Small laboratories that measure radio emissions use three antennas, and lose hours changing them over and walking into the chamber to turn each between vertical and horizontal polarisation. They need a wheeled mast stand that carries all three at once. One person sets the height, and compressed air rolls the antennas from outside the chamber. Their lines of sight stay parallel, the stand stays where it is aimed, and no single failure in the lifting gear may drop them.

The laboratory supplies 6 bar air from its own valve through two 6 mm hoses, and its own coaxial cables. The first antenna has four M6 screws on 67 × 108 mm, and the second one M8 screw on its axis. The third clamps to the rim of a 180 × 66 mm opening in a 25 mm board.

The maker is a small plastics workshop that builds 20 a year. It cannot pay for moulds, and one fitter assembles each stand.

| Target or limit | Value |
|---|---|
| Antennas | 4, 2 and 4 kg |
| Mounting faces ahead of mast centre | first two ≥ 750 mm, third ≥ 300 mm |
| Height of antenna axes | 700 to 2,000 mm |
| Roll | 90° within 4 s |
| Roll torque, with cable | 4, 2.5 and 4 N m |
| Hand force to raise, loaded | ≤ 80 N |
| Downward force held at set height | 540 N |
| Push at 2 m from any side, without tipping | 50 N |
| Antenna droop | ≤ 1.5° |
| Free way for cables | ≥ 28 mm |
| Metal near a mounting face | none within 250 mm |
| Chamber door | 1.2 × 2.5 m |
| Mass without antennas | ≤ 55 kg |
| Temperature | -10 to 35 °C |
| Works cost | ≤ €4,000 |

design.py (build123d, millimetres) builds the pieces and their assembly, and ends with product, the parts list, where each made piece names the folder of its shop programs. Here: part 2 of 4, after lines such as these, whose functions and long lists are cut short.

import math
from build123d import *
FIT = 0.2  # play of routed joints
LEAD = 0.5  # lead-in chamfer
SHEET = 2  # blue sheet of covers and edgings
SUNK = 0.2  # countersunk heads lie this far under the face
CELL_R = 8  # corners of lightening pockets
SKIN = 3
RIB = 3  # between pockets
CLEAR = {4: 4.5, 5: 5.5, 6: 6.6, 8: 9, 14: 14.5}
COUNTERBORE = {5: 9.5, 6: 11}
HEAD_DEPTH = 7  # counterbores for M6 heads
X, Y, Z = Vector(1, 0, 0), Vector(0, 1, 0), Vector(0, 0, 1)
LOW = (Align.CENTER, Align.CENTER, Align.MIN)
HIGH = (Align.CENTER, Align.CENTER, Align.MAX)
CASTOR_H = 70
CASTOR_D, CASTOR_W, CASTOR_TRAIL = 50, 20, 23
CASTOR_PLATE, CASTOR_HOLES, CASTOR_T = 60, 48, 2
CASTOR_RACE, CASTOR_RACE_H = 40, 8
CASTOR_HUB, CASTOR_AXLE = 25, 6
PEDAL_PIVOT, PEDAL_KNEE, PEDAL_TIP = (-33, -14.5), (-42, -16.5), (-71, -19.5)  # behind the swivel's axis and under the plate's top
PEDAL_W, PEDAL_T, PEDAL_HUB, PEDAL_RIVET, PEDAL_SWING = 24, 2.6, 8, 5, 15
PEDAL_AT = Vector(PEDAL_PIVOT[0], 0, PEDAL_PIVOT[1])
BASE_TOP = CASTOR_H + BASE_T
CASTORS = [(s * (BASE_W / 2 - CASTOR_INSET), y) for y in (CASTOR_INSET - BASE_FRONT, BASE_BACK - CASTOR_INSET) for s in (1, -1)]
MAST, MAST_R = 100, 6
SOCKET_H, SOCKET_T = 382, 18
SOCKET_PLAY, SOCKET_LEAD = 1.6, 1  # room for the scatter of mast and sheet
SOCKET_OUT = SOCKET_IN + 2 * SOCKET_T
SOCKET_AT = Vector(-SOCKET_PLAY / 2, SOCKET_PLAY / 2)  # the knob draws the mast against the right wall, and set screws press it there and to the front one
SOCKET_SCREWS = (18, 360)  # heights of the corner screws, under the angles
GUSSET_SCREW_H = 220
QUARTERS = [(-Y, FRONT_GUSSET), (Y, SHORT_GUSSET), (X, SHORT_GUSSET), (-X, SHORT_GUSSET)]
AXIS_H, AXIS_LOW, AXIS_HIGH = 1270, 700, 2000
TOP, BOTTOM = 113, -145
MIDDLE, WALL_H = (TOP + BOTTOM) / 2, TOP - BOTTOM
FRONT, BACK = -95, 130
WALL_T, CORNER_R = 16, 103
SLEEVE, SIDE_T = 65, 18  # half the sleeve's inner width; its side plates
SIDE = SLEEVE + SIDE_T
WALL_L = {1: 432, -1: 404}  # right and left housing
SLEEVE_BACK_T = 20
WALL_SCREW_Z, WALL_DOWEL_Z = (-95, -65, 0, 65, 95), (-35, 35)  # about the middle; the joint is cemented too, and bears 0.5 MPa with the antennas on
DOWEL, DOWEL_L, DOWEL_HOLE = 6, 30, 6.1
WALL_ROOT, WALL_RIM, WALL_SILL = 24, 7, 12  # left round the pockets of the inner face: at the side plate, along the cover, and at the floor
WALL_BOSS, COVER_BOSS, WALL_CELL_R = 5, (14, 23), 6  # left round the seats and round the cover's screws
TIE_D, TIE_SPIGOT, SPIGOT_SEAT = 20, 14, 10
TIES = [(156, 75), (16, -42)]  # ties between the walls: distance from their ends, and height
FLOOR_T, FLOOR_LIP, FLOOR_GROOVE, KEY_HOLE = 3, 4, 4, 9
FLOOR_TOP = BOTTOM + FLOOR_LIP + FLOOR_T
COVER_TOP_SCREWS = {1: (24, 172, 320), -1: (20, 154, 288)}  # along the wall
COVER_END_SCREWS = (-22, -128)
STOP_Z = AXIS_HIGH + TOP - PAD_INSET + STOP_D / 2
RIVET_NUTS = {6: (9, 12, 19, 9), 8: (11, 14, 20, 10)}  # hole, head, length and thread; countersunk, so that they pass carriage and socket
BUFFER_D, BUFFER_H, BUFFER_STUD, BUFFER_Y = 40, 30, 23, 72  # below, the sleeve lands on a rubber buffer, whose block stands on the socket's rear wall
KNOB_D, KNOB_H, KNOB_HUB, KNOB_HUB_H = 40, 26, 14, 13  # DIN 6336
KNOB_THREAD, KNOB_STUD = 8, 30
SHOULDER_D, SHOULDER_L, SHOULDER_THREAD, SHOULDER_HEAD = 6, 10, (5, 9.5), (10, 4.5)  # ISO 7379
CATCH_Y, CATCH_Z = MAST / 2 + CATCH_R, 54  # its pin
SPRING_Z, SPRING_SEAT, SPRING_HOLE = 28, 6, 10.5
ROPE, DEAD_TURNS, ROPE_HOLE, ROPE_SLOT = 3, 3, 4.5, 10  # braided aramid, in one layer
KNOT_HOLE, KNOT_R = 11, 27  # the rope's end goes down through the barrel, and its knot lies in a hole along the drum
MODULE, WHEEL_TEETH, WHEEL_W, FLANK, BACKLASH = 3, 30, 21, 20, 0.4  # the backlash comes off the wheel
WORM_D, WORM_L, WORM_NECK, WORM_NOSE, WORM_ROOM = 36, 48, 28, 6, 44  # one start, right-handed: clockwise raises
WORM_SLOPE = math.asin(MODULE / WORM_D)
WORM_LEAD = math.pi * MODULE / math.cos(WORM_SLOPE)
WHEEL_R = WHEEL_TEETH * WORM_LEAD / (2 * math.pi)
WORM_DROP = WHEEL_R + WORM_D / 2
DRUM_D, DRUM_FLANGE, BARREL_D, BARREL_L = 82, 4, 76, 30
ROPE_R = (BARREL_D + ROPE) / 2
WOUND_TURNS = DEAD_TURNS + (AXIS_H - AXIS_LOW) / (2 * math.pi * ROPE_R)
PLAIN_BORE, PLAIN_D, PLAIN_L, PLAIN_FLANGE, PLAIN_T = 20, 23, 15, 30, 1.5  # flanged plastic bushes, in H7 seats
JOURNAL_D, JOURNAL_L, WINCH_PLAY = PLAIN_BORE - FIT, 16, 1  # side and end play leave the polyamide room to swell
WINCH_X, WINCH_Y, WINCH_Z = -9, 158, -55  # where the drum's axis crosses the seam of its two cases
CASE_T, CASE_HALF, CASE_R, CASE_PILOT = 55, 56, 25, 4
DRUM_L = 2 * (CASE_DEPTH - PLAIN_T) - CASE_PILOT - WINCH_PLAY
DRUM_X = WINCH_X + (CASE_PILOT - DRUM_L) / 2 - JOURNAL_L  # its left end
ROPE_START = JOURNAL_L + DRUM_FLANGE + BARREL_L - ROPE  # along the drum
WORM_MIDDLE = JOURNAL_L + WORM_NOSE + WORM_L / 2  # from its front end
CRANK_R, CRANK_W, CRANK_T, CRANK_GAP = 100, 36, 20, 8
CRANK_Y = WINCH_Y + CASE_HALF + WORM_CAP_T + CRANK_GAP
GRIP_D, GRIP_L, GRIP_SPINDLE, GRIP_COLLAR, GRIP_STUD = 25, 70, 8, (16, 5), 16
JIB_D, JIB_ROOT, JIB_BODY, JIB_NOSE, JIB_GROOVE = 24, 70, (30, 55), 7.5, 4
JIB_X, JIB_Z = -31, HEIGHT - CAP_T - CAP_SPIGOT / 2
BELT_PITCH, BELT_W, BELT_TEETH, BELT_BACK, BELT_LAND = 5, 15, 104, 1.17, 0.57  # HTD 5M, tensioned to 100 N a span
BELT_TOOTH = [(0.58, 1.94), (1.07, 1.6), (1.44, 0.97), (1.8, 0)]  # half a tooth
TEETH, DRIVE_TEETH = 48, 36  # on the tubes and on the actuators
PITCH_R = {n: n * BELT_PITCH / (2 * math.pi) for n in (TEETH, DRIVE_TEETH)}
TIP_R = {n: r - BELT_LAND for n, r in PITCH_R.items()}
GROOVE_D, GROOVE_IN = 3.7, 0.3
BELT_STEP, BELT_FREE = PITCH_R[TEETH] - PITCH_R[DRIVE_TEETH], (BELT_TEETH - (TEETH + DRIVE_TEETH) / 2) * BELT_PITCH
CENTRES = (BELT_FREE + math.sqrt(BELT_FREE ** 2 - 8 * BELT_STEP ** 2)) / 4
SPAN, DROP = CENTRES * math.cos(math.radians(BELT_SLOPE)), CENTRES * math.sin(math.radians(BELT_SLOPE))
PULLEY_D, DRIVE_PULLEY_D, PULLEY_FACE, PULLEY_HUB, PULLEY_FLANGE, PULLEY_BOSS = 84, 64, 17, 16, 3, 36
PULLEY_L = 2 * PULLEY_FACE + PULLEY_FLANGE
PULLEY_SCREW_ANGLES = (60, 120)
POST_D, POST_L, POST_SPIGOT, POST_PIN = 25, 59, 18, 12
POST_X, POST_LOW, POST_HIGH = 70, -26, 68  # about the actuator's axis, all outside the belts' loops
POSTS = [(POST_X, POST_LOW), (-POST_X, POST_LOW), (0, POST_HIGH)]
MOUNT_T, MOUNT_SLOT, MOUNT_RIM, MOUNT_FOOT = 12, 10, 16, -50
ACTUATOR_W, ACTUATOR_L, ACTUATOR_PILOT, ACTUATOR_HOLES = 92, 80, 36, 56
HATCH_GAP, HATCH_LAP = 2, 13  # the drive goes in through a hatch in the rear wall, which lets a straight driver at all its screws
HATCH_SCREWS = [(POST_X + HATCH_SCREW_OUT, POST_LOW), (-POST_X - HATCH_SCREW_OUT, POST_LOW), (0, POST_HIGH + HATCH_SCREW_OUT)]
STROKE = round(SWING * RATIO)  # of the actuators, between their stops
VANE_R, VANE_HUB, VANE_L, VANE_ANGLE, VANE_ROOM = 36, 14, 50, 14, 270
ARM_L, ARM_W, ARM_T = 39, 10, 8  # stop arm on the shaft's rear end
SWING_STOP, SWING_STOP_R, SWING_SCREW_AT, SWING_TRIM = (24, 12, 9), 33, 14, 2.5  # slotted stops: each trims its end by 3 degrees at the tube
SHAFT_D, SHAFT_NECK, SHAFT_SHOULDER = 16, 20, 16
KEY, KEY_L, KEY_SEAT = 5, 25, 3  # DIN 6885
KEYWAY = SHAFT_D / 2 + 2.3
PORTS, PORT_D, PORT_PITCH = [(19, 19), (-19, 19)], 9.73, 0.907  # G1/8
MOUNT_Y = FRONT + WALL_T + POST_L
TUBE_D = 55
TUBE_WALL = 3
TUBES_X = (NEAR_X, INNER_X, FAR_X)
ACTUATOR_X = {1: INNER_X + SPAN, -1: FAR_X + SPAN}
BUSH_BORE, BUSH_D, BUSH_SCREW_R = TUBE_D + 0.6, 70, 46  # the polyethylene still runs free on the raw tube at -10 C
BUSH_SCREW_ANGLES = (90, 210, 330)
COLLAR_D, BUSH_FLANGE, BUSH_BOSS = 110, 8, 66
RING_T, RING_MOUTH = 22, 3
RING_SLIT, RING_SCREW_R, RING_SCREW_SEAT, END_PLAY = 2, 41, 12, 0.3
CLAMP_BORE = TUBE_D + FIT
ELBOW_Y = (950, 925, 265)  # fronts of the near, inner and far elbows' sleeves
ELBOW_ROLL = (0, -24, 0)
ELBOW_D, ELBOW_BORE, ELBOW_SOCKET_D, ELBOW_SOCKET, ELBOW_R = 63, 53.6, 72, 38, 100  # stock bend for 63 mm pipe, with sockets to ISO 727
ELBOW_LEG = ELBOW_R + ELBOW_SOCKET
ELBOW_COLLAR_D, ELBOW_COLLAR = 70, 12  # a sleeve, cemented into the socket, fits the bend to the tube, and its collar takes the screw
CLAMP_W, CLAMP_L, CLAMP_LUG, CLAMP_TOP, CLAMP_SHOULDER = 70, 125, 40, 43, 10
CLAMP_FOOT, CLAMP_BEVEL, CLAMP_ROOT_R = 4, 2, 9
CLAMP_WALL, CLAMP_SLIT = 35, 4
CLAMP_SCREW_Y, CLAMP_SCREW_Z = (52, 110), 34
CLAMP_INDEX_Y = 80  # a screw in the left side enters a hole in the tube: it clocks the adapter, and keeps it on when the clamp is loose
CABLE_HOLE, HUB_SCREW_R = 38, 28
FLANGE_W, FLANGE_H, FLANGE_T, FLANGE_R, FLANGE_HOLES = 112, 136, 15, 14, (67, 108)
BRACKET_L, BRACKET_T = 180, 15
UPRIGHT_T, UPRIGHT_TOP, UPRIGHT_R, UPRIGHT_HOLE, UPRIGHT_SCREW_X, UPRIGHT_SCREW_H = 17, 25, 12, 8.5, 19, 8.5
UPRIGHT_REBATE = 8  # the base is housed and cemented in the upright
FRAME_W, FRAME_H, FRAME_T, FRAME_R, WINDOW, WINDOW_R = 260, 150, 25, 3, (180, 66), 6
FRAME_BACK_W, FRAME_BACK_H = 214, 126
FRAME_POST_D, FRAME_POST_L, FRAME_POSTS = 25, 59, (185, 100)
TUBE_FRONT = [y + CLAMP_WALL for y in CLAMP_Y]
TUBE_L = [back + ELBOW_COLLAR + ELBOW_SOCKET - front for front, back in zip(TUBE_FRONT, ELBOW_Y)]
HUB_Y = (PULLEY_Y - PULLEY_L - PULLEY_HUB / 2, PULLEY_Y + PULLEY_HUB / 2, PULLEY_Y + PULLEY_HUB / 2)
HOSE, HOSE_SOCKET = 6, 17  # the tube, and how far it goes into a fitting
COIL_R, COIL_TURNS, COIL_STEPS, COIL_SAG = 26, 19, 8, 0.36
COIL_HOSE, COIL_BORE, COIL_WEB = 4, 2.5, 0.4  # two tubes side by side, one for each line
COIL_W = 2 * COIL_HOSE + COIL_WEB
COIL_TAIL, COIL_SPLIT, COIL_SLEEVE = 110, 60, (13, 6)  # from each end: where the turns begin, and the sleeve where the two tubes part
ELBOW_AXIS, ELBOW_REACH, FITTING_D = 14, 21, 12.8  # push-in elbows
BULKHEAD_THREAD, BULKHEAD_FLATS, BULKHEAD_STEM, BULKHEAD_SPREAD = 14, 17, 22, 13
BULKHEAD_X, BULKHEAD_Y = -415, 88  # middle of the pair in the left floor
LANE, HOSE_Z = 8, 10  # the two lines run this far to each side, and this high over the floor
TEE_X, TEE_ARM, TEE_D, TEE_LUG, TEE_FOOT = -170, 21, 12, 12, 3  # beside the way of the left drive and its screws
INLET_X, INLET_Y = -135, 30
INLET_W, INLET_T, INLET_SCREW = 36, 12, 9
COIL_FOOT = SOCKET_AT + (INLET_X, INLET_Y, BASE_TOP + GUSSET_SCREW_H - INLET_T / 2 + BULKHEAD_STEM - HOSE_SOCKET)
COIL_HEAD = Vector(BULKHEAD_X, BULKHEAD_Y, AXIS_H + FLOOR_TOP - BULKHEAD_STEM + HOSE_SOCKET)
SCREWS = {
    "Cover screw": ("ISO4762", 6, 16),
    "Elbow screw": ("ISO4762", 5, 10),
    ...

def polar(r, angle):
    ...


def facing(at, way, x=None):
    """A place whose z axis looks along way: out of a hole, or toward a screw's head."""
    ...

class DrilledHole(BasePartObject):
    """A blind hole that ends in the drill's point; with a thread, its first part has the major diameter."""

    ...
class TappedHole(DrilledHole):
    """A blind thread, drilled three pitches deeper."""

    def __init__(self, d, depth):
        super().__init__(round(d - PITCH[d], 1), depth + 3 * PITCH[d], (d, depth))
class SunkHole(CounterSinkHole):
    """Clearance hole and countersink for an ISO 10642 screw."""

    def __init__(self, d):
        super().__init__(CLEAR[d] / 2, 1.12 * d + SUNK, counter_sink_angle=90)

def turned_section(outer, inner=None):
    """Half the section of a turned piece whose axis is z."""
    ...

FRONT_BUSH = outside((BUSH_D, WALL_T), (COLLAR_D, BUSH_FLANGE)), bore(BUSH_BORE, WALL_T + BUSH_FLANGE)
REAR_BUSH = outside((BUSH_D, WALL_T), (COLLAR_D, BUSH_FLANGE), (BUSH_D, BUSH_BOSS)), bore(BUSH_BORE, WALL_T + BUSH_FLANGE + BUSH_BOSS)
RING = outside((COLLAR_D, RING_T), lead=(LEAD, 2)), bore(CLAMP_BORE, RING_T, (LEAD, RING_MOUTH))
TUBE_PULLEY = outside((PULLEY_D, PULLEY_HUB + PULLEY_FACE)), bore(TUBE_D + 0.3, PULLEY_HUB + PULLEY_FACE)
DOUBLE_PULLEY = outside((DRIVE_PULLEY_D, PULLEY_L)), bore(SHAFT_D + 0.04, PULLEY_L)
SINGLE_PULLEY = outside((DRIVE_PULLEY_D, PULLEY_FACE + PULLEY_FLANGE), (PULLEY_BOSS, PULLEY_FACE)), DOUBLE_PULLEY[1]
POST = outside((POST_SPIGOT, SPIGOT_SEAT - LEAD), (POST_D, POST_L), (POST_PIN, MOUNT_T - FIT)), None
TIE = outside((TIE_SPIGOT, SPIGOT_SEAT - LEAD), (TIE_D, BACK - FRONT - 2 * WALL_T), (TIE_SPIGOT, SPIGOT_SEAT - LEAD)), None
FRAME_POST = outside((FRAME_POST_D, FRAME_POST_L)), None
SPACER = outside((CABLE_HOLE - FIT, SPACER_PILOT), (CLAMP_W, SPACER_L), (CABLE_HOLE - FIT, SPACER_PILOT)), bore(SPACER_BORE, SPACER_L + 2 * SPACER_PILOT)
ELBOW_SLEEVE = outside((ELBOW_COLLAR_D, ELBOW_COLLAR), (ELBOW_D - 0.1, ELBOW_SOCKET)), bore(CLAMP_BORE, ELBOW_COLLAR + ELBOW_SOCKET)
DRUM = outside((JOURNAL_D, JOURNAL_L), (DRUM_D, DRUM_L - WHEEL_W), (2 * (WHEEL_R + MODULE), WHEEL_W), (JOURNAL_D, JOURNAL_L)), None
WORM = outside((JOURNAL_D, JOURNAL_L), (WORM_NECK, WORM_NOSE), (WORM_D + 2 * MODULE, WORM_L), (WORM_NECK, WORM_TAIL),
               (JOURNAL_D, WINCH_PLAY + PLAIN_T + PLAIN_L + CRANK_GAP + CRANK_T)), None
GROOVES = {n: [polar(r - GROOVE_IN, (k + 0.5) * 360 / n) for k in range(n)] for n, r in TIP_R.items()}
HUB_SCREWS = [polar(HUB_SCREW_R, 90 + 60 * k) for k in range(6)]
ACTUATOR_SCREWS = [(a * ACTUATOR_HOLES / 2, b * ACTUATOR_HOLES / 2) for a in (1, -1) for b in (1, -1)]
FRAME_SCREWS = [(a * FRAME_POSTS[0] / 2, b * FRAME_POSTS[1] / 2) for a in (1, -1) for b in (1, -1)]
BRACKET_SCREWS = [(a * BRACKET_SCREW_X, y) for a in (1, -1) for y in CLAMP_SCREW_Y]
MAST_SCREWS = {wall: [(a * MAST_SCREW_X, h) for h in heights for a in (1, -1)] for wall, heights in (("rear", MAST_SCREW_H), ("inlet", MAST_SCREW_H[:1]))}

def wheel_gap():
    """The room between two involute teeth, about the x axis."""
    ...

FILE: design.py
def make_winch_drum():
    """Rope drum and helical worm wheel in one."""
    middle, twist = JOURNAL_L + DRUM_L - WHEEL_W / 2, math.degrees(WHEEL_W / 2 * math.tan(WORM_SLOPE) / WHEEL_R)
    start = 180 + 360 * WOUND_TURNS
    with BuildPart() as gap:
        loft([Location((0, 0, middle + s * WHEEL_W / 2), s * twist) * wheel_gap() for s in (-1, 1)])
    with BuildPart() as drum:
        revolve(turned_section(*DRUM), Axis.Z)
        with BuildSketch(Plane.XY.offset(JOURNAL_L + DRUM_FLANGE)):
            Circle(DRUM_D)
            Circle(BARREL_D / 2, mode=Mode.SUBTRACT)
        extrude(amount=BARREL_L, mode=Mode.SUBTRACT)
        with PolarLocations(0, WHEEL_TEETH, 270 + 180 / WHEEL_TEETH):
            add(gap.part, mode=Mode.SUBTRACT)
        with Locations(facing((*polar(KNOT_R, start), JOURNAL_L), -Z)):
            DrilledHole(KNOT_HOLE, DRUM_FLANGE + BARREL_L + ROPE)
        with Locations(facing((*polar(BARREL_D / 2, start), ROPE_START), polar(1, start))):
            Hole(ROPE_HOLE / 2, BARREL_D / 2 - KNOT_R)
    return drum.part


def worm_groove(depth):
    """Width of the worm's groove, so far under the pitch line."""
    return WORM_LEAD / 2 - 2 * depth * math.tan(math.radians(FLANK))


def make_worm():
    """Along z from its front end, whose shoulder takes the thrust; the crank's screw goes through its rear end."""
    flank = [(WORM_D / 2 - depth, worm_groove(depth) / 2) for depth in (1.2 * MODULE, -1.1 * MODULE)]
    turns = math.ceil(WORM_L / WORM_LEAD / 2)
    with BuildPart() as groove:
        with BuildLine() as path:
            Helix(WORM_LEAD, WORM_LEAD, WORM_D / 2)
        with BuildSketch(Plane.XZ):
            Polygon(*[(r, -z) for r, z in flank], *flank[::-1], align=None)
        sweep(path=path.line, is_frenet=True)
    with BuildPart() as worm:
        revolve(turned_section(*WORM), Axis.Z)
        for k in range(-turns, turns):
            with Locations((0, 0, WORM_MIDDLE + k * WORM_LEAD)):
                add(groove.part, mode=Mode.SUBTRACT)
        with Locations(facing((0, 0, WORM[0][-1][1] - CRANK_T / 2), Y)):
            Hole(DOWEL_HOLE / 2)
    return worm.part


def make_crank():
    """Runs along x from the worm's axis; a screw across hub and worm drives it."""
    with BuildPart() as crank:
        with BuildSketch():
            with Locations((CRANK_R / 2, 0)):
                RectangleRounded(CRANK_R + CRANK_W, CRANK_W, CRANK_W / 3)
        extrude(amount=CRANK_T)
        with Locations(facing((0, 0, 0), -Z)):
            CounterSinkHole(PLAIN_BORE / 2, PLAIN_BORE / 2 + LEAD, counter_sink_angle=90)
        with Locations((CRANK_R, 0)):
            Hole(GRIP_SPINDLE / 2)
        with Locations(facing((0, 0, CRANK_T / 2), Y)):
            Cylinder(6 / 2, CRANK_W / 2, align=LOW, mode=Mode.SUBTRACT)
            Cylinder(DOWEL_HOLE / 2, CRANK_W / 2, align=HIGH, mode=Mode.SUBTRACT)
    return crank.part


# ---- Housings
def mount_outline(spare=0):
    """The actuator plate's outline about the actuator's axis, larger all round by spare."""
    right = [(POST_X + MOUNT_RIM, MOUNT_FOOT), (POST_X + MOUNT_RIM, POST_LOW + MOUNT_RIM), (MOUNT_RIM, POST_HIGH + MOUNT_RIM)]
    with BuildSketch() as outline:
        Polygon(*right, *[(-x, y) for x, y in right[::-1]], align=None)
        fillet(outline.vertices(), CELL_R)
        if spare:
            offset(amount=spare)
    return outline.sketch


def wall_cells(side, front, tubes, drive):
    """Pockets of a wall's inner face: all that lies between its rim, its ribs and the bosses round its seats."""
    length, (boss_w, boss_l) = WALL_L[side], COVER_BOSS
    with BuildSketch() as cells:
        with BuildLine():
            corners = [(WALL_ROOT, TOP - WALL_RIM), (length - WALL_RIM, TOP - WALL_RIM), (length - WALL_RIM, BOTTOM + WALL_SILL)]
            FilletPolyline(*corners, radius=CORNER_R - WALL_RIM)
            Polyline(corners[2], (WALL_ROOT, BOTTOM + WALL_SILL), corners[0])
        make_face()
        Rectangle(2 * length, RIB, mode=Mode.SUBTRACT)
        with Locations(*[(u, 0) for u in (drive.X - SPAN, drive.X + SPAN)]):
            Rectangle(RIB, 2 * WALL_H, mode=Mode.SUBTRACT)
        with Locations(*[(u, 0) for u in tubes]):
            Circle(BUSH_SCREW_R + 5 / 2 + WALL_BOSS, mode=Mode.SUBTRACT)
        with Locations((length - TIES[0][0], 0)):
            Rectangle(RIB, WALL_H, align=(Align.CENTER, Align.MIN), mode=Mode.SUBTRACT)
        with Locations(*[(length - u, v) for u, v in TIES]):
            Circle(TIE_SPIGOT / 2 + WALL_BOSS, mode=Mode.SUBTRACT)
        with Locations((tubes[0], 0)):
            Rectangle(length, -TIES[1][1], align=(Align.MIN, Align.MAX), mode=Mode.SUBTRACT)
        with Locations(*[(u, TOP) for u in COVER_TOP_SCREWS[side]], *[Location((length, z), 90) for z in COVER_END_SCREWS]):
            RectangleRounded(boss_w, 2 * boss_l, WALL_BOSS, mode=Mode.SUBTRACT)
        if front:
            with Locations(*[drive + post for post in POSTS]):
                Circle(POST_SPIGOT / 2 + WALL_BOSS, mode=Mode.SUBTRACT)
            with Locations(*[(drive.X + s * POST_X, 0) for s in (1, -1)]):
                Rectangle(RIB, WALL_H, align=(Align.CENTER, Align.MAX), mode=Mode.SUBTRACT)
        else:
            add(Pos(drive) * mount_outline(HATCH_GAP + HATCH_LAP), mode=Mode.SUBTRACT)
    return Sketch([Face(cell.outer_wire().offset_2d(-WALL_CELL_R).offset_2d(WALL_CELL_R)) for cell in cells.faces()])


def housing_wall(side, front):
    """Runs along x from the side plate; its outer face lies on z = 0."""
    length = WALL_L[side]
    tubes = [abs(x) - SIDE for x in TUBES_X if x * side > 0]
    drive = Vector(abs(ACTUATOR_X[side]) - SIDE, -DROP)
    cells = wall_cells(side, front, tubes, drive)
    with BuildPart() as wall:
        with BuildSketch():
            with BuildLine():
                FilletPolyline((0, TOP), (length, TOP), (length, BOTTOM), radius=CORNER_R)
                Polyline((length, BOTTOM), (0, BOTTOM), (0, TOP))
            make_face()
            with Locations(*[(u, 0) for u in tubes]):
                Circle((BUSH_D + 0.1) / 2, mode=Mode.SUBTRACT)
            with Locations(*[Vector(u, 0) + polar(BUSH_SCREW_R, a) for u in tubes for a in BUSH_SCREW_ANGLES]):
                Circle(5 / 2, mode=Mode.SUBTRACT)
        extrude(amount=WALL_T, dir=Z)
        extrude(Pos(0, 0, WALL_T) * cells, amount=WALL_T - SKIN, dir=-Z, mode=Mode.SUBTRACT)
        with Locations((length / 2, FLOOR_TOP - (FLOOR_T - FIT) / 2, WALL_T)):
            Box(length, FLOOR_T + FIT, FLOOR_GROOVE, align=HIGH, mode=Mode.SUBTRACT)
        with Locations(*[(length - u, v, WALL_T) for u, v in TIES]):
            Cylinder((TIE_SPIGOT + 0.1) / 2, SPIGOT_SEAT, align=HIGH, mode=Mode.SUBTRACT)
        if front:
            with Locations(*[drive + (u, v, WALL_T) for u, v in POSTS]):
                Cylinder((POST_SPIGOT + 0.1) / 2, SPIGOT_SEAT, align=HIGH, mode=Mode.SUBTRACT)
        else:
            extrude(Pos(drive) * mount_outline(HATCH_GAP), amount=WALL_T, dir=Z, mode=Mode.SUBTRACT)
            with Locations(*[drive + at for at in HATCH_SCREWS]):
                Hole(5 / 2)
        with Locations(*[facing((0, MIDDLE + z, WALL_T / 2), -X) for z in WALL_SCREW_Z]):
            TappedHole(6, 16)
        with Locations(*[facing((0, MIDDLE + z, WALL_T / 2), -X) for z in WALL_DOWEL_Z]):
            DrilledHole(DOWEL_HOLE, DOWEL_L / 2)
        with Locations(*[facing((u, TOP, WALL_T / 2), Y) for u in COVER_TOP_SCREWS[side]], *[facing((length, z, WALL_T / 2), X) for z in COVER_END_SCREWS]):
            TappedHole(6, 16)
        if (side > 0) == front:
            mirror(about=Plane.YZ, mode=Mode.REPLACE)
    return wall.part


def make_right_front_wall():
    return housing_wall(1, True)


def make_right_rear_wall():
    return housing_wall(1, False)


def make_left_front_wall():
    return housing_wall(-1, True)


def make_left_rear_wall():
    return housing_wall(-1, False)


def make_hatch():
    """Shuts the drive's opening in a rear wall. The throttles are set through its two holes, with the air on and the belts covered."""
    with BuildPart() as hatch:
        extrude(mount_outline(HATCH_GAP + HATCH_LAP), amount=SHEET, dir=Z)
        with Locations(*HATCH_SCREWS):
            Hole(CLEAR[5] / 2)
        with Locations(*PORTS):
            Hole(KEY_HOLE / 2)
    return hatch.part


def make_wall_tie():
    """Keeps the front and rear walls, and so the bushes, in line."""
    with BuildPart() as tie:
        revolve(turned_section(*TIE), Axis.Z)
    return tie.part


def tee_places():
    """Each tee's foot on the floor, and the side to which its lug points."""
    return [(Vector(TEE_X, BULKHEAD_Y + s * LANE), s) for s in (-1, 1)]


def housing_floor(side):
    """Slides into the walls' grooves, where the cover shuts it in; its upper face lies on z = 0."""
    with BuildPart() as floor:
        with BuildSketch():
            with Locations((side * WALL_L[side] / 2, (FRONT + BACK) / 2)):
                Rectangle(WALL_L[side] - FIT, BACK - FRONT - 2 * (WALL_T - FLOOR_GROOVE + FIT))
        extrude(amount=-FLOOR_T)
        with Locations(*[(ACTUATOR_X[side] - side * SIDE + s * POST_X, MOUNT_Y + MOUNT_T / 2) for s in (1, -1)]):  # under the jack screws
            Hole(KEY_HOLE / 2)
        if side < 0:
            with Locations(*[(BULKHEAD_X + SIDE, BULKHEAD_Y + s * BULKHEAD_SPREAD) for s in (1, -1)]):
                Hole(CLEAR[BULKHEAD_THREAD] / 2)
            with Locations(*[at + (SIDE, s * TEE_LUG) for at, s in tee_places()]):
                Hole(CLEAR[4] / 2)
    return floor.part


def make_right_floor():
    return housing_floor(1)


def make_left_floor():
    return housing_floor(-1)


def cover(side):
    """Runs along x from the side plate's inner face, over the walls' top edges and down their ends; it is alike front and back."""
    length, half = WALL_L[side], (BACK - FRONT) / 2
    with BuildPart() as sheet:
        with BuildSketch(Plane.XZ):
            with BuildLine():
                FilletPolyline((-SIDE_T, TOP), (length, TOP), (length, BOTTOM), radius=CORNER_R)
                FilletPolyline((-SIDE_T, TOP + SHEET), (length + SHEET, TOP + SHEET), (length + SHEET, BOTTOM), radius=CORNER_R + SHEET)
                Line((-SIDE_T, TOP), (-SIDE_T, TOP + SHEET))
                Line((length, BOTTOM), (length + SHEET, BOTTOM))
            make_face()
        extrude(amount=half, both=True)
        with Locations(*cover_screws(side)):
            Hole(CLEAR[6] / 2, 2 * SHEET)
    return sheet.part


def cover_screws(side):
    rows = [s * (BACK - FRONT - WALL_T) / 2 for s in (1, -1)]
    return ([facing((u, y, TOP + SHEET), Z) for y in rows for u in COVER_TOP_SCREWS[side]]
            + [facing((WALL_L[side] + SHEET, y, z), X) for y in rows for z in COVER_END_SCREWS])


def make_right_cover():
    return cover(1)


def make_left_cover():
    return cover(-1)


# ---- Bearings, tubes and drives
def bush(profile):
    with BuildPart() as part:
        revolve(turned_section(*profile), Axis.Z)
        with Locations(*[(*polar(BUSH_SCREW_R, a), WALL_T + BUSH_FLANGE) for a in BUSH_SCREW_ANGLES]):
            SunkHole(5)
    return part.part


def make_front_bush():
    return bush(FRONT_BUSH)


def make_rear_bush():
    return bush(REAR_BUSH)


def make_clamp_ring():
    """Slit along +x; its screw goes in from -y."""
    with BuildPart() as ring:
        revolve(turned_section(*RING), Axis.Z)
        with BuildSketch(Plane.XZ.offset(RING_SCREW_SEAT)):  # open recess for the screw's head
            SlotCenterPoint((COLLAR_D / 2, RING_T / 2), (RING_SCREW_R, RING_T / 2), COUNTERBORE[6])
        extrude(amount=COLLAR_D / 2, mode=Mode.SUBTRACT)
        with Locations(facing((RING_SCREW_R, -RING_SCREW_SEAT, RING_T / 2), -Y)):
            Cylinder(CLEAR[6] / 2, RING_SCREW_SEAT, align=HIGH, mode=Mode.SUBTRACT)
        with Locations(facing((RING_SCREW_R, 0, RING_T / 2), -Y)):
            TappedHole(6, 20)
        Box(COLLAR_D, RING_SLIT, RING_T, align=(Align.MIN, Align.CENTER, Align.MIN), mode=Mode.SUBTRACT)
    return ring.part


def tooth_gaps(teeth, height):
    """All that is cut from the blank to leave the teeth."""
    with BuildSketch(Plane.XY.offset(height)) as gaps:
        Circle(PULLEY_D)
        Circle(TIP_R[teeth], mode=Mode.SUBTRACT)
        with Locations(*GROOVES[teeth]):
            Circle(GROOVE_D / 2)
    return gaps.sketch


def make_tube_pulley():
    """Its hub guides one edge of the belt, and the drive pulley's flange the other."""
    with BuildPart() as pulley:
        revolve(turned_section(*TUBE_PULLEY), Axis.Z)
        extrude(tooth_gaps(TEETH, PULLEY_HUB), amount=PULLEY_FACE, dir=Z, mode=Mode.SUBTRACT)
        with Locations(*[facing((*polar(PULLEY_D / 2, a), PULLEY_HUB / 2), polar(1, a)) for a in PULLEY_SCREW_ANGLES]):
            Hole(6 / 2, PULLEY_D / 4)
    return pulley.part


def drive_pulley(profile, rows):
    with BuildPart() as pulley:
        revolve(turned_section(*profile), Axis.Z)
        for height in rows:
            extrude(tooth_gaps(DRIVE_TEETH, height), amount=PULLEY_FACE, dir=Z, mode=Mode.SUBTRACT)
        Box(KEYWAY, KEY, PULLEY_L, align=(Align.MIN, Align.CENTER, Align.MIN), mode=Mode.SUBTRACT)
    return pulley.part


def make_single_pulley():
    return drive_pulley(SINGLE_PULLEY, [0])


def make_double_pulley():
    return drive_pulley(DOUBLE_PULLEY, [0, PULLEY_FACE + PULLEY_FLANGE])


def make_actuator_post():
    with BuildPart() as post:
        revolve(turned_section(*POST), Axis.Z)
        with Locations((0, 0, POST[0][-1][1])):
            TappedHole(6, 16)
    return post.part


def make_actuator_plate():
    """The actuator bears on z = 0. The slots run on the posts' pins, and two jack screws under them draw the plate down to tension the belts."""
    with BuildPart() as plate:
        with BuildSketch():
            add(mount_outline())
            Circle((ACTUATOR_PILOT + 0.1) / 2, mode=Mode.SUBTRACT)
            with Locations(*POSTS):
                SlotCenterToCenter(MOUNT_SLOT, POST_PIN + FIT, rotation=90, mode=Mode.SUBTRACT)
        extrude(amount=MOUNT_T)
        with Locations(*[facing((s * POST_X, MOUNT_FOOT, MOUNT_T / 2), -Y) for s in (1, -1)]):
            Hole(6 / 2, POST_LOW - MOUNT_FOOT)
        with Locations(*[(x, y, MOUNT_T) for x, y in ACTUATOR_SCREWS]):
            CounterBoreHole(CLEAR[6] / 2, COUNTERBORE[6] / 2, HEAD_DEPTH)
    return plate.part


def antenna_tube(k):
    """Along y from its front end, with holes for the tips of the adapter's, the pulley's and the elbow's screws."""
    with BuildPart() as tube:
        with BuildSketch(Plane.XZ):
            Circle(TUBE_D / 2)
            Circle(TUBE_D / 2 - TUBE_WALL, mode=Mode.SUBTRACT)
        extrude(amount=-TUBE_L[k])
        with Locations(facing((-TUBE_D / 2, CLAMP_INDEX_Y - CLAMP_WALL, 0), -X), *pulley_screws(HUB_Y[k] - TUBE_FRONT[k], TUBE_D / 2)):
            Hole(DOWEL_HOLE / 2, 2 * TUBE_WALL)
        with Locations(Pos(0, ELBOW_Y[k] + ELBOW_COLLAR / 2 - TUBE_FRONT[k], 0) * Rot(0, ELBOW_ROLL[k], 0) * facing((0, 0, -TUBE_D / 2), -Z)):
            Hole(CLEAR[5] / 2, 2 * TUBE_WALL)
    return tube.part


def pulley_screws(y, r):
    return [facing((c * r, y, s * r), (c, 0, s)) for c, s in (polar(1, a) for a in PULLEY_SCREW_ANGLES)]


def make_near_tube():
    return antenna_tube(0)


def make_inner_tube():
    return antenna_tube(1)


def make_far_tube():
    return antenna_tube(2)

def make_elbow_sleeve():
    with BuildPart() as sleeve:
        revolve(turned_section(*ELBOW_SLEEVE), Axis.Z)
        with Locations(facing((ELBOW_COLLAR_D / 2, 0, ELBOW_COLLAR / 2), X)):
            Hole(5 / 2, ELBOW_COLLAR_D / 4)
    return sleeve.part


# ---- Adapters
def make_adapter_clamp():
    """Along y from its front face. The tube stops on the front wall; behind the cross slit the body closes on it."""
    half, lug = CLAMP_W / 2, CLAMP_LUG / 2
    root = CLAMP_SHOULDER + half - lug
    right = [(half - CLAMP_FOOT, -half), (half, CLAMP_FOOT - half), (half, CLAMP_SHOULDER), (lug, root), (lug, CLAMP_TOP - CLAMP_BEVEL), (lug - CLAMP_BEVEL, CLAMP_TOP)]
    with BuildPart() as clamp:
        with BuildSketch(Plane.XZ) as section:
            Polygon(*right, *[(-x, z) for x, z in right[::-1]], align=None)
            fillet([v for v in section.vertices() if abs(v.Y - root) < FIT], CLAMP_ROOT_R)
            Circle(CABLE_HOLE / 2, mode=Mode.SUBTRACT)
        extrude(amount=-CLAMP_L)
        with Locations(facing((0, CLAMP_L, 0), Y)):
            Cylinder(CLAMP_BORE / 2, CLAMP_L - CLAMP_WALL, align=HIGH, mode=Mode.SUBTRACT)
            Cone(CLAMP_BORE / 2, CLAMP_BORE / 2 + LEAD, LEAD, align=HIGH, mode=Mode.SUBTRACT)
        with Locations((0, CLAMP_WALL, 0)):
            Box(2 * CLAMP_W, CLAMP_SLIT, CLAMP_TOP, align=(Align.CENTER, Align.MIN, Align.MIN), mode=Mode.SUBTRACT)
            Box(CLAMP_SLIT, CLAMP_L, CLAMP_TOP, align=(Align.CENTER, Align.MIN, Align.MIN), mode=Mode.SUBTRACT)
        with Locations(*[facing((0, y, CLAMP_SCREW_Z), X) for y in CLAMP_SCREW_Y]):
            Cylinder(CLEAR[6] / 2, lug, align=LOW, mode=Mode.SUBTRACT)
            Cylinder(6 / 2, lug, align=HIGH, mode=Mode.SUBTRACT)
        with Locations(*[facing((x, 0, z), -Y) for x, z in HUB_SCREWS]):
            TappedHole(6, 18)
        with Locations(*[facing((x, y, -half), -Z) for x, y in BRACKET_SCREWS]):
            TappedHole(5, 11.5)
        with Locations(facing((-half, CLAMP_INDEX_Y, 0), -X)):
            Hole(6 / 2, half / 2)
    return clamp.part


def make_flange():
    with BuildPart() as flange:
        with BuildSketch():
            RectangleRounded(FLANGE_W, FLANGE_H, FLANGE_R)
            Circle(CABLE_HOLE / 2, mode=Mode.SUBTRACT)
            with GridLocations(*FLANGE_HOLES, 2, 2):  # for the antenna's four M6 screws
                Circle(CLEAR[6] / 2, mode=Mode.SUBTRACT)
        extrude(amount=FLANGE_T)
        with Locations(*[(x, y, FLANGE_T) for x, y in HUB_SCREWS]):
            SunkHole(6)
    return flange.part


def make_flange_spacer():
    with BuildPart() as spacer:
        revolve(turned_section(*SPACER), Axis.Z)
        with Locations(*HUB_SCREWS):
            Hole(CLEAR[6] / 2)
    return spacer.part


def make_bracket_base():
    """Lies under the clamp, whose front face is at y = 0."""
    with BuildPart() as plate:
        with Locations((0, CLAMP_L, 0)):
            Box(CLAMP_W, BRACKET_L + UPRIGHT_REBATE, BRACKET_T, align=(Align.CENTER, Align.MAX, Align.MAX))
        with Locations(*[facing((x, y, -BRACKET_T), -Z) for x, y in BRACKET_SCREWS]):
            SunkHole(5)
        with Locations(*[facing((s * UPRIGHT_SCREW_X, CLAMP_L - BRACKET_L - UPRIGHT_REBATE, UPRIGHT_SCREW_H - BRACKET_T), -Y) for s in (1, -1)]):
            TappedHole(6, 23)
    return plate.part


def make_bracket_upright():
    foot = -CLAMP_W / 2 - BRACKET_T
    with BuildPart() as upright:
        with BuildSketch() as outline:
            with Locations((0, foot)):
                Rectangle(CLAMP_W, UPRIGHT_TOP - foot, align=(Align.CENTER, Align.MIN))
            fillet(outline.vertices().group_by(Axis.Y)[-1], UPRIGHT_R)
            Circle(UPRIGHT_HOLE / 2, mode=Mode.SUBTRACT)  # for the antenna's M8 screw
        extrude(amount=UPRIGHT_T)
        with Locations((0, foot)):
            Box(CLAMP_W, BRACKET_T, UPRIGHT_REBATE, align=(Align.CENTER, Align.MIN, Align.MIN), mode=Mode.SUBTRACT)
        with Locations(*[(s * UPRIGHT_SCREW_X, foot + UPRIGHT_SCREW_H, UPRIGHT_T) for s in (1, -1)]):
            SunkHole(6)
    return upright.part


def make_frame():
    with BuildPart() as frame:
        with BuildSketch():
            RectangleRounded(FRAME_W, FRAME_H, FRAME_R)
            RectangleRounded(*WINDOW, WINDOW_R, mode=Mode.SUBTRACT)
        extrude(amount=FRAME_T)
        with Locations(*[(x, y, FRAME_T) for x, y in FRAME_SCREWS]):
            SunkHole(6)
    return frame.part


def make_frame_back():
    with BuildPart() as plate:
        with BuildSketch():
            RectangleRounded(FRAME_BACK_W, FRAME_BACK_H, FRAME_R)
            Circle(CABLE_HOLE / 2, mode=Mode.SUBTRACT)
        extrude(amount=FRAME_T)
        with Locations(*[(x, y, FRAME_T) for x, y in HUB_SCREWS], *[facing((x, y, 0), -Z) for x, y in FRAME_SCREWS]):
            SunkHole(6)
    return plate.part


def make_frame_post():
    with BuildPart() as post:
        revolve(turned_section(*FRAME_POST), Axis.Z)
        with Locations(facing((0, 0, 0), -Z), (0, 0, FRAME_POST_L)):
            TappedHole(6, 18)
    return post.part


# ---- Bought parts
def make_screw(name):
    standard, d, length = SCREWS[name]
    r, tip = d / 2, 0.1 * d
    head = {
        "ISO4762": [(r, 0), (0.75 * d + 0.5, 0), (0.75 * d + 0.5, 0.9 * d), (0.65 * d + 0.5, d), (0, d)],
        "ISO10642": [(r, -0.62 * d), (1.12 * d, 0), (0, 0)],
        "ISO7045": [(r, 0), (0.95 * d, 0), (0.95 * d, 0.33 * d), (0.82 * d, 0.58 * d), (0.57 * d, 0.74 * d), (0, 0.74 * d)],
        "ISO4026": [(r, 0), (0, 0)],
    }[standard]
    with BuildPart() as screw:
        with BuildSketch(Plane.XZ):
            Polygon((0, -length), (r - tip, -length), (r, tip - length), *head, align=None)
        revolve(axis=Axis.Z)
        with BuildSketch(Plane.XY.offset(head[-1][1])):
            if standard == "ISO7045":
                Rectangle(0.9 * d, 0.2 * d)
                Rectangle(0.2 * d, 0.9 * d)
            else:
                RegularPolygon({"ISO4762": d - 1, "ISO10642": d - 2, "ISO4026": d / 2}[standard] / 2, 6, major_radius=False)
        extrude(amount=-0.45 * d, mode=Mode.SUBTRACT)
    return screw.part


def make_washer(hole, d, thick):
    with BuildPart() as washer:
        Cylinder(d / 2, thick, align=LOW)
        Hole(hole / 2)
    return washer.part


def make_nut(d, flats, thick):
    with BuildPart() as nut:
        with BuildSketch():
            RegularPolygon(flats / 2, 6, major_radius=False)
            Circle(d / 2, mode=Mode.SUBTRACT)
        extrude(amount=thick)
    return nut.part


def make_rivet_nut(d):
    hole, head, length, thread = RIVET_NUTS[d]
    with BuildPart() as nut:
        Cone(hole / 2, head / 2, (head - hole) / 2, align=HIGH)
        Cylinder(hole / 2, length, align=HIGH)
        Hole(d / 2)
        with Locations((0, 0, thread - length)):
            Cylinder(hole / 2 - 0.9, length, align=LOW, mode=Mode.SUBTRACT)
    return nut.part


def make_shoe_screw():
    with BuildPart() as screw:
        Cylinder(SHOULDER_THREAD[0] / 2, SHOULDER_THREAD[1], align=HIGH)
        Cylinder(SHOULDER_D / 2, SHOULDER_L, align=LOW)
        with Locations((0, 0, SHOULDER_L)):
            Cylinder(SHOULDER_HEAD[0] / 2, SHOULDER_HEAD[1], align=LOW)
        with BuildSketch(Plane.XY.offset(SHOULDER_L + SHOULDER_HEAD[1])):
            RegularPolygon(SHOULDER_D / 4, 6, major_radius=False)
        extrude(amount=-0.4 * SHOULDER_D, mode=Mode.SUBTRACT)
    return screw.part


def make_buffer():
    """Rubber, bonded to a plate with a stud."""
    with BuildPart() as buffer:
        Cylinder(BUFFER_D / 2, BUFFER_H, align=LOW)
        fillet(buffer.edges().group_by(Axis.Z)[-1], 0.05 * BUFFER_D)
        Cylinder(8 / 2, BUFFER_STUD, align=HIGH)
    return buffer.part


def make_winch_bush():
    """Its flange seats on z = 0."""
    with BuildPart() as plain:
        Cylinder(PLAIN_D / 2, PLAIN_L, align=HIGH)
        chamfer(plain.edges().group_by(Axis.Z)[0], LEAD)
        Cylinder(PLAIN_FLANGE / 2, PLAIN_T, align=LOW)
        with Locations((0, 0, PLAIN_T)):
            CounterSinkHole(PLAIN_BORE / 2, PLAIN_BORE / 2 + LEAD, counter_sink_angle=90)
    return plain.part


def make_grip_spindle():
    """Its collar seats on z = 0; a key in its head tightens it."""
    d, thick = GRIP_COLLAR
    with BuildPart() as spindle:
        with Locations((0, 0, thick + GRIP_L)):
            Cylinder(GRIP_SPINDLE / 2, GRIP_STUD + thick + GRIP_L, align=HIGH)
            Cylinder(d / 2, thick, align=HIGH)
        Cylinder(d / 2, thick, align=LOW)
        with BuildSketch(Plane.XY.offset(thick + GRIP_L)):
            RegularPolygon(5 / 2, 6, major_radius=False)
        extrude(amount=1 - thick, mode=Mode.SUBTRACT)
    return spindle.part


def make_grip():
    d, thick = GRIP_COLLAR
    with BuildPart() as grip:
        with Locations((0, 0, thick + GRIP_L)):
            Cylinder(GRIP_D / 2, GRIP_L - FIT, align=HIGH)
            fillet(grip.edges().filter_by(GeomType.CIRCLE), 3)
            CounterBoreHole((GRIP_SPINDLE + FIT) / 2, d / 2 + FIT, thick + FIT)
    return grip.part


def make_rope():
    with BuildPart() as rope:
        with BuildSketch(Plane.XZ):
            SlotCenterPoint((ROPE_R, -WOUND_TURNS * ROPE / 2), (ROPE_R, 0), ROPE)
        revolve(axis=Axis.Z)
    return rope.part


def make_dowel():
    with BuildPart() as pin:
        Cylinder(DOWEL / 2, DOWEL_L, align=LOW)
        chamfer(pin.edges().filter_by(GeomType.CIRCLE), LEAD)
    return pin.part


def make_key():
    with BuildPart() as key:
        with BuildSketch():
            SlotOverall(KEY_L, KEY)
        extrude(amount=KEY)
    return key.part


def make_castor_plate():
    crown = CASTOR_RACE_H + 2 * CASTOR_T
    with BuildPart() as plate:
        with BuildSketch():
            RectangleRounded(CASTOR_PLATE, CASTOR_PLATE, 2.5 * CASTOR_T)
            with GridLocations(CASTOR_HOLES, CASTOR_HOLES, 2, 2):
                Circle(3.1, mode=Mode.SUBTRACT)
        extrude(amount=-CASTOR_T)
        with Locations((0, 0, -CASTOR_T)):  # upper ball race and king pin
            Cone(0.46 * CASTOR_RACE, 0.36 * CASTOR_RACE, CASTOR_RACE_H / 2, align=HIGH)
            Cylinder(CASTOR_AXLE / 2 + 1, crown, align=HIGH)
        with Locations((0, 0, -crown - 0.1)):
            Cylinder(CASTOR_AXLE, CASTOR_T, align=HIGH)
    return plate.part


def make_castor_fork():
    top, axle = -CASTOR_T - CASTOR_RACE_H, CASTOR_D / 2 - CASTOR_H
    with BuildPart() as fork:
        with BuildSketch(Plane.YZ):  # bent sheet: a crown and two legs
            with Locations((0, top - CASTOR_H)):
                RectangleRounded(CASTOR_HUB + 2 * CASTOR_T, 2 * CASTOR_H, 2.5 * CASTOR_T)
                RectangleRounded(CASTOR_HUB, 2 * CASTOR_H - 2 * CASTOR_T, 1.5 * CASTOR_T, mode=Mode.SUBTRACT)
        extrude(amount=CASTOR_D, both=True)
        with BuildSketch(Plane.XZ):
            with Locations((-CASTOR_TRAIL, axle)):
                Circle(1.3 * CASTOR_AXLE)
            with Locations((0, top - CASTOR_RACE_H / 2)):
                Rectangle(CASTOR_RACE, CASTOR_RACE_H)
            with Locations(PEDAL_PIVOT):
                Circle(PEDAL_RIVET)
            make_hull()
        extrude(amount=CASTOR_D, both=True, mode=Mode.INTERSECT)
        with Locations((-CASTOR_RACE / 2, 0, top)):  # the crown is open above the pedal
            Box(CASTOR_D, CASTOR_HUB, 6 * CASTOR_T, align=(Align.MAX, Align.CENTER, Align.CENTER), mode=Mode.SUBTRACT)
        with Locations(facing(PEDAL_AT, Y)):
            Cylinder(PEDAL_RIVET / 2, CASTOR_HUB + 3 * CASTOR_T)
        with Locations((0, 0, top)):  # lower ball race
            Cone(CASTOR_RACE / 2, 0.46 * CASTOR_RACE, CASTOR_RACE_H / 2, align=LOW)
            Cylinder(CASTOR_AXLE / 2 + 1.1, 3 * CASTOR_RACE_H, mode=Mode.SUBTRACT)
        with Locations(facing((-CASTOR_TRAIL, 0, axle), Y)):
            Cylinder(CASTOR_AXLE / 2, CASTOR_HUB + 2 * CASTOR_T + 1.6 * CASTOR_AXLE)
        for s in (1, -1):  # bolt head and nut
            with BuildSketch(Plane((-CASTOR_TRAIL, s * (CASTOR_HUB / 2 + CASTOR_T), axle), X, Y * s)):
                RegularPolygon(0.8 * CASTOR_AXLE, 6, major_radius=False)
            extrude(amount=0.65 * CASTOR_AXLE)
    return fork.part


def make_castor_wheel():
    centre = Vector(-CASTOR_TRAIL, 0, CASTOR_D / 2 - CASTOR_H)
    with BuildPart() as wheel:
        with Locations(facing(centre, Y)):
            Cylinder(CASTOR_D / 2, CASTOR_W)
        fillet(wheel.edges().filter_by(GeomType.CIRCLE), 0.16 * CASTOR_W)
        with Locations(*[facing(centre + Y * s * CASTOR_W / 2, Y) for s in (1, -1)]):
            Cylinder(0.33 * CASTOR_D, 0.6 * CASTOR_W, mode=Mode.SUBTRACT)
        with Locations(facing(centre, Y)):
            Cylinder(CASTOR_AXLE + 1.5, CASTOR_HUB - 0.4)
            Hole(CASTOR_AXLE / 2 + 0.1)
    return wheel.part


def make_castor_pedal():
    with BuildPart() as pedal:
        with BuildSketch(Plane.XZ):
            with Locations(PEDAL_PIVOT):
                Circle(PEDAL_HUB / 2)
            with Locations(PEDAL_KNEE):
                Circle(PEDAL_T / 2)
            make_hull()
        extrude(amount=PEDAL_W / 2, both=True)
        with BuildSketch(Plane.XZ):
            with Locations(PEDAL_KNEE, PEDAL_TIP):
                Circle(PEDAL_T / 2)
            make_hull()
        extrude(amount=PEDAL_W / 2, both=True)
        with Locations(facing(PEDAL_AT, Y)):
            Hole(PEDAL_RIVET / 2 + 0.1)
    return pedal.part


def make_star_knob(stud):
    with BuildPart() as knob:
        with BuildSketch(Plane.XY.offset(KNOB_HUB_H)) as star:
            Circle(KNOB_D / 2)
            with PolarLocations(KNOB_D * 0.59, 7):
                Circle(KNOB_D * 0.15, mode=Mode.SUBTRACT)
            fillet(star.vertices(), KNOB_D * 0.06)
        extrude(amount=KNOB_H - KNOB_HUB_H)
        with Locations((0, 0, KNOB_H - KNOB_D * 0.9)):
            Sphere(KNOB_D * 0.9, mode=Mode.INTERSECT)
        Cylinder(KNOB_HUB / 2, KNOB_HUB_H, align=LOW)
        Cylinder(KNOB_THREAD / 2, stud, align=HIGH)
        chamfer(knob.faces().sort_by(Axis.Z)[0].edges(), LEAD)
    return knob.part


def make_elbow():
    """Its mouth lies at the origin and looks toward -y; the outlet points down."""
    with BuildPart() as elbow:
        with BuildLine() as path:
            TangentArc((0, ELBOW_SOCKET, 0), (0, ELBOW_LEG, -ELBOW_R), tangent=Y)
        with BuildSketch(Plane.XZ.offset(-ELBOW_SOCKET)):
            Circle(ELBOW_D / 2 + 1)
        sweep(path=path.line)
        with Locations(facing((0, 0, 0), Y), facing((0, ELBOW_LEG, -ELBOW_LEG), Z)):
            Cylinder(ELBOW_SOCKET_D / 2, ELBOW_SOCKET, align=LOW)
            with Locations((0, 0, ELBOW_SOCKET)):
                Cone(ELBOW_SOCKET_D / 2, ELBOW_D / 2, ELBOW_SOCKET_D - ELBOW_D, align=LOW)
            Cylinder(ELBOW_D / 2, ELBOW_SOCKET, align=LOW, mode=Mode.SUBTRACT)
        with BuildSketch(Plane.XZ.offset(-ELBOW_SOCKET)):
            Circle(ELBOW_BORE / 2)
        sweep(path=path.line, mode=Mode.SUBTRACT)
    return elbow.part


def belt_point(s, h):
    """The point s along the loop, clockwise from the back of the drive pulley, and h outside the pitch line."""
    small, large, half = PITCH_R[DRIVE_TEETH], PITCH_R[TEETH], BELT_TEETH * BELT_PITCH / 2
    lean = math.asin(BELT_STEP / CENTRES)
    leaves, meets = small * (math.pi / 2 - lean), half - large * (math.pi / 2 + lean)
    side, s = (1, s) if s < half else (-1, 2 * half - s)
    if s > meets:
        x, y = CENTRES + (large + h) * math.cos((half - s) / large), (large + h) * math.sin((half - s) / large)
    else:
        turn, run = min(s, leaves) / small, max(s - leaves, 0)
        x, y = run * math.cos(lean) - (small + h) * math.cos(turn), run * math.sin(lean) + (small + h) * math.sin(turn)
    return x, side * y


def make_belt():
    half = [(u, -BELT_LAND - depth) for u, depth in BELT_TOOTH]
    tooth = [(-u, h) for u, h in half[::-1]] + half
    normal = math.degrees(math.acos(-BELT_STEP / CENTRES))
    span = [Vector(x, 0) + polar(PITCH_R[n] + BELT_BACK, normal) for x, n in ((0, DRIVE_TEETH), (CENTRES, TEETH))]
    mirrored = [(p.X, -p.Y) for p in span]
    with BuildPart() as belt:
        with BuildSketch():
            with BuildLine():
                ThreePointArc(mirrored[0], (-PITCH_R[DRIVE_TEETH] - BELT_BACK, 0), span[0])
                Line(*span)
                ThreePointArc(span[1], (CENTRES + PITCH_R[TEETH] + BELT_BACK, 0), mirrored[1])
                Line(*mirrored)
            make_face()
            Polygon(*[belt_point((k + 0.5) * BELT_PITCH + u, h) for k in range(BELT_TEETH) for u, h in tooth][::-1], align=None, mode=Mode.SUBTRACT)
        extrude(amount=BELT_W / 2, both=True)
    return belt.part


def sector(r, start, end, height):
    with BuildSketch(Plane.XY.offset(height)) as face:
        with BuildLine():
            ThreePointArc(polar(r, start), polar(r, (start + end) / 2), polar(r, end))
            Polyline(polar(r, end), (0, 0), polar(r, start))
        make_face()
    return face.sketch


def make_actuator_case():
    """Its mounting face lies on z = 0. A port opens into each end of the chamber; the stops on its rear face end the stroke long before."""
    start = -(ACTUATOR_L + VANE_L) / 2
    with BuildPart() as case:
        with BuildSketch():
            RectangleRounded(ACTUATOR_W, ACTUATOR_W, 0.22 * ACTUATOR_W)
        extrude(amount=-ACTUATOR_L)
        chamfer(case.edges().group_by(Axis.Z)[0], 2)
        Cylinder(ACTUATOR_PILOT / 2, 5, align=LOW)
        extrude(sector(VANE_R, 270 - (VANE_ROOM + VANE_ANGLE) / 2, 270 + (VANE_ROOM + VANE_ANGLE) / 2, start), amount=VANE_L, dir=Z, mode=Mode.SUBTRACT)
        with Locations((0, 0, start)):
            Cylinder(VANE_HUB, VANE_L, align=LOW, mode=Mode.SUBTRACT)
        Hole(SHAFT_NECK / 2 + 0.03)
        with Locations(*[place * Pos(SWING_SCREW_AT, 0, 0) for place in SWING_STOPS]):
            Hole(5 / 2, 9)
        with Locations(*ACTUATOR_SCREWS):
            Hole(6 / 2, 13)
        with Locations(*[(x, y, -ACTUATOR_L) for x, y in PORTS]):
            Hole(PORT_D / 2, 8)
            Hole(2, ACTUATOR_L / 4)
    return case.part


def make_actuator_shaft():
    """Shaft, vane and stop arm."""
    start, end = -(ACTUATOR_L + VANE_L) / 2 + 0.1, SHAFT_SHOULDER + PULLEY_L - LEAD
    with BuildPart() as shaft:
        with Locations((0, 0, SHAFT_SHOULDER)):
            Cylinder(SHAFT_NECK / 2, SHAFT_SHOULDER + ACTUATOR_L + 1 + ARM_T, align=HIGH)
        with Locations(Location((0, 0, -ACTUATOR_L - 1), ARM_ANGLE)):
            Box(ARM_L, ARM_W, ARM_T, align=(Align.MIN, Align.CENTER, Align.MAX))
        Cylinder(SHAFT_D / 2, end, align=LOW)
        chamfer(shaft.edges().group_by(Axis.Z)[-1], LEAD)
        with Locations((0, 0, start)):
            Cylinder(VANE_HUB - 0.1, VANE_L - 0.2, align=LOW)
        extrude(sector(VANE_R - 0.1, ARM_ANGLE - VANE_ANGLE / 2, ARM_ANGLE + VANE_ANGLE / 2, start), amount=VANE_L - 0.2, dir=Z)
        with BuildSketch(Plane(KEY_PLACE)):
            SlotOverall(KEY_L, KEY)
        extrude(amount=KEY, mode=Mode.SUBTRACT)
        with Locations((0, 0, end)):
            Hole(5 / 2, 13)
    return shaft.part


KEY_PLACE = facing((SHAFT_D / 2 - KEY_SEAT, 0, SHAFT_SHOULDER + PULLEY_L / 2), X, Z)
ARM_ANGLE = 270 + STROKE / 2
SWING_STOPS = [Rot(0, 0, 270 + s * STROKE / 2) * facing((SWING_STOP_R, s * ARM_W / 2, -ACTUATOR_L), -Z, Y * s) for s in (1, -1)]


def make_swing_stop():
    """Runs along x from the round nose, its cushion, that the arm meets."""
    length, width, thick = SWING_STOP
    with BuildPart() as stop:
        with BuildSketch():
            SlotOverall(length, width, align=(Align.MIN, Align.CENTER))
            with Locations((SWING_SCREW_AT, 0)):
                SlotCenterToCenter(2 * SWING_TRIM, CLEAR[5], mode=Mode.SUBTRACT)
        extrude(amount=thick)
    return stop.part


def push_in_elbow(flats, thread, stem, passage):
    """Its thread points to -z, and a tube goes in from +x."""
    with BuildPart() as elbow:
        with BuildSketch():
            RegularPolygon(flats / 2, 6, major_radius=False)
        extrude(amount=5)
        Cylinder(thread / 2, stem, align=HIGH)
        Cylinder(FITTING_D / 2, ELBOW_AXIS + FITTING_D / 2 + 1, align=LOW)
        with Locations(facing((0, 0, ELBOW_AXIS), X)):
            Cylinder(TEE_D / 2, ELBOW_REACH, align=LOW)
            Cylinder(2, ELBOW_REACH, align=LOW, mode=Mode.SUBTRACT)
        with Locations((0, 0, ELBOW_AXIS + 3)):
            Cylinder(passage / 2, 2 * ELBOW_AXIS + stem, align=HIGH, mode=Mode.SUBTRACT)
        with Locations(facing((ELBOW_REACH, 0, ELBOW_AXIS), X)):
            Hole(HOSE / 2 + 0.1, HOSE_SOCKET)
    return elbow.part


def make_throttle():
    with BuildPart() as throttle:
        add(push_in_elbow(13, PORT_D, 6, 4.4))
        with Locations((0, 0, ELBOW_AXIS + FITTING_D / 2)):  # screw of the needle
            Cylinder(3.5, 7, align=LOW)
    return throttle.part


def make_bulkhead():
    with BuildPart() as bulkhead:
        add(push_in_elbow(BULKHEAD_FLATS, BULKHEAD_THREAD, BULKHEAD_STEM, 3))
        with Locations((0, 0, -BULKHEAD_STEM)):  # a tube of the coil goes into the stem
            Cylinder(COIL_HOSE / 2, HOSE_SOCKET, align=LOW, mode=Mode.SUBTRACT)
    return bulkhead.part


def make_tee():
    """Push-in tee on a foot: it runs along x, and its branch points up."""
    mouths = [facing(Z * HOSE_Z + way * TEE_ARM, way) for way in (X, -X, Z)]
    with BuildPart() as tee:
        with BuildSketch():
            SlotCenterPoint((0, TEE_LUG / 2), (0, TEE_LUG), 9)
            with Locations((0, TEE_LUG)):
                Circle(CLEAR[4] / 2, mode=Mode.SUBTRACT)
        extrude(amount=TEE_FOOT)
        Box(7, 7, HOSE_Z, align=LOW)
        with Locations(facing(Z * HOSE_Z, X)):
            Cylinder(TEE_D / 2, 2 * TEE_ARM)
        with Locations(Z * HOSE_Z):
            Cylinder(TEE_D / 2 - 0.3, TEE_ARM, align=LOW)
            Cylinder(1.8, TEE_ARM, align=LOW, mode=Mode.SUBTRACT)
        with Locations(facing(Z * HOSE_Z, X)):
            Hole(2)
        with Locations(*mouths):
            Hole(HOSE / 2 + 0.1, HOSE_SOCKET)
    return tee.part


def coil_lines():
    """Points along the coil's middle, and along each of its two bores. These lie side by side along x at the foot, along the coil's axis in the turns, and along y at the head."""
    head = COIL_HEAD - COIL_FOOT
    start, end = Z * COIL_TAIL, head - Z * COIL_TAIL
    across = Plane(origin=start, x_dir=Y.cross(end - start), z_dir=end - start)
    steps, lead = COIL_STEPS * COIL_TURNS, [Z * (COIL_SPLIT + k * 5) for k in range(4)]
    middle, aims = list(lead), []
    for k in range(1, steps):
        t, ramp = k / steps, min(k / COIL_STEPS, (steps - k) / COIL_STEPS, 1)  # the first and the last turn open out from the sleeves
        out, back = math.sin(math.pi / 2 * ramp) ** 2, (lead[-1] - start) * math.copysign((1 - ramp) ** 2, 0.5 - t)
        middle.append(across.from_local_coords((*polar(COIL_R * out, 360 * k / COIL_STEPS), (end - start).length * t * (1 - COIL_SAG * (1 - t)))) + back)
        aims.append(across.z_dir * out + (X if t < 0.5 else Y) * (1 - out))
    middle += [head - p for p in lead[::-1]]
    sides = [X] * len(lead)
    for k, aim in enumerate(aims, len(lead)):
        way, side = (middle[k + 1] - middle[k - 1]).normalized(), sides[-1] + aim * math.copysign(0.6, sides[-1].dot(aim))
        sides.append((side - way * side.dot(way)).normalized())
    sides += [Y * math.copysign(1, sides[-1].Y)] * len(lead)
    return [[p + side * s * (COIL_HOSE + COIL_WEB) / 2 for p, side in zip(middle, sides)] for s in (0, 1, -1)]


def make_coiled_hose():
    """From the lower sleeve up; its own weight opens the upper turns."""
    strands = []
    for points, d in zip(coil_lines(), (COIL_W, COIL_BORE, COIL_BORE)):
        with BuildPart() as strand:
            with BuildLine() as path:
                Spline(*points)
            with BuildSketch(Plane(points[0])):
                Circle(d / 2)
            sweep(path=Wire([path.edge().trim(0, 0.5), path.edge().trim(0.5, 1)]))
        strands.append(strand.faces())
    rims = zip(*[[end.outer_wire() for end in faces.filter_by(GeomType.PLANE).sort_by(Axis.Z)] for faces in strands])
    with BuildPart() as coil:
        add(Solid(Shell([*[wall for faces in strands for wall in faces.filter_by(GeomType.BSPLINE)], *[Face(outer, bores) for outer, *bores in rims]])))
    return coil.part


def make_coil_tails():
    """One end of the coil: its two tubes, parted up to a sleeve that keeps them from peeling further."""
    with BuildPart() as tails:
        with Locations(Z * COIL_SPLIT):
            Cylinder(COIL_SLEEVE[0] / 2, 2 * COIL_SLEEVE[1])
            Cylinder(COIL_W / 2 + 0.1, COIL_SLEEVE[1], align=LOW, mode=Mode.SUBTRACT)
        for s in (1, -1):
            x0, x1 = s * BULKHEAD_SPREAD, s * (COIL_HOSE + COIL_WEB) / 2
            with BuildLine(Plane.XZ) as tail:
                FilletPolyline((x0, 0), (x0, HOSE_SOCKET + 2 * COIL_HOSE), (x1, COIL_SPLIT - 2 * COIL_SLEEVE[1]), (x1, COIL_SPLIT), radius=5 * COIL_HOSE)
            for d, mode in ((COIL_HOSE, Mode.ADD), (COIL_BORE, Mode.SUBTRACT)):
                with BuildSketch():
                    with Locations((x0, 0)):
                        Circle(d / 2)
                sweep(path=tail.line, mode=mode)
    return tails.part


def named(piece, first, last=None):
    return [f"{piece}-{k}" for k in range(first, (last or first) + 1)]


if __name__ == "__main__":
    SIDES = (1, -1)
    BASE, SOCKET, CARRIAGE = Pos(0, 0, BASE_TOP), Pos(SOCKET_AT + Z * BASE_TOP), Pos(0, 0, AXIS_H)
    screw = {name: make_screw(name) for name in SCREWS}

    def ahead(x, y, z):
        """A place on the carriage whose z axis looks forward and whose y axis looks up."""
        return CARRIAGE * facing((x, y, z), -Y, X)

    def astern(x, y, z):
        return CARRIAGE * facing((x, y, z), Y, -X)

    castors = [Pos(x, y, CASTOR_H) * Rot(0, 0, math.copysign(90, y)) for x, y in CASTORS]
    socket_walls = [SOCKET * facing(way * SOCKET_OUT / 2, -way, way.cross(Z)) for way, _ in QUARTERS]
    gussets = [SOCKET * facing(way * SOCKET_OUT / 2, way.cross(Z), way) for way, _ in QUARTERS]
    inlet = SOCKET * Pos(INLET_X, INLET_Y, GUSSET_SCREW_H)
    socket_screws = (
        [wall * Pos(0, GUSSET_SCREW_H, SOCKET_T - SUNK) for wall in socket_walls]
        + [socket_walls[3] * Pos(INLET_Y + s * INLET_SCREW, GUSSET_SCREW_H, SOCKET_T - SUNK) for s in SIDES]
        + [wall * facing((s * (SOCKET_OUT - SOCKET_T) / 2, y, SUNK), -Z) for wall in socket_walls[:2] for s in SIDES for y in SOCKET_SCREWS])
    mast_screws = [socket_walls[k] * facing((x, h, SOCKET_T + SOCKET_PLAY - SCREWS["Mast screw"][2]), -Z) for k, wall in ((1, "rear"), (3, "inlet")) for x, h in MAST_SCREWS[wall]]
    block, top_stop = SOCKET * Pos(0, SOCKET_OUT / 2, SOCKET_H), facing((0, MAST / 2, STOP_Z), Y)
    catch, catch_spring = CARRIAGE * Pos(0, CATCH_Y, CATCH_Z), astern(0, SLEEVE + SLEEVE_BACK_T - SPRING_SEAT, CATCH_Z + SPRING_Z)
    winch, drum = [CARRIAGE * facing((x, WINCH_Y, WINCH_Z), X, Y) for x in (WINCH_X, DRUM_X)]
    worm, worm_cap, crank = [CARRIAGE * facing((WINCH_X + CASE_T / 2, y, WINCH_Z - WORM_DROP), Y, Z) for y in (WINCH_Y - WORM_MIDDLE, CRANK_Y - CRANK_GAP - PLAIN_L, CRANK_Y)]
    grip, jib = crank * Pos(CRANK_R, 0, CRANK_T), facing((JIB_X, MAST / 2 - JIB_ROOT, JIB_Z), Y, X)
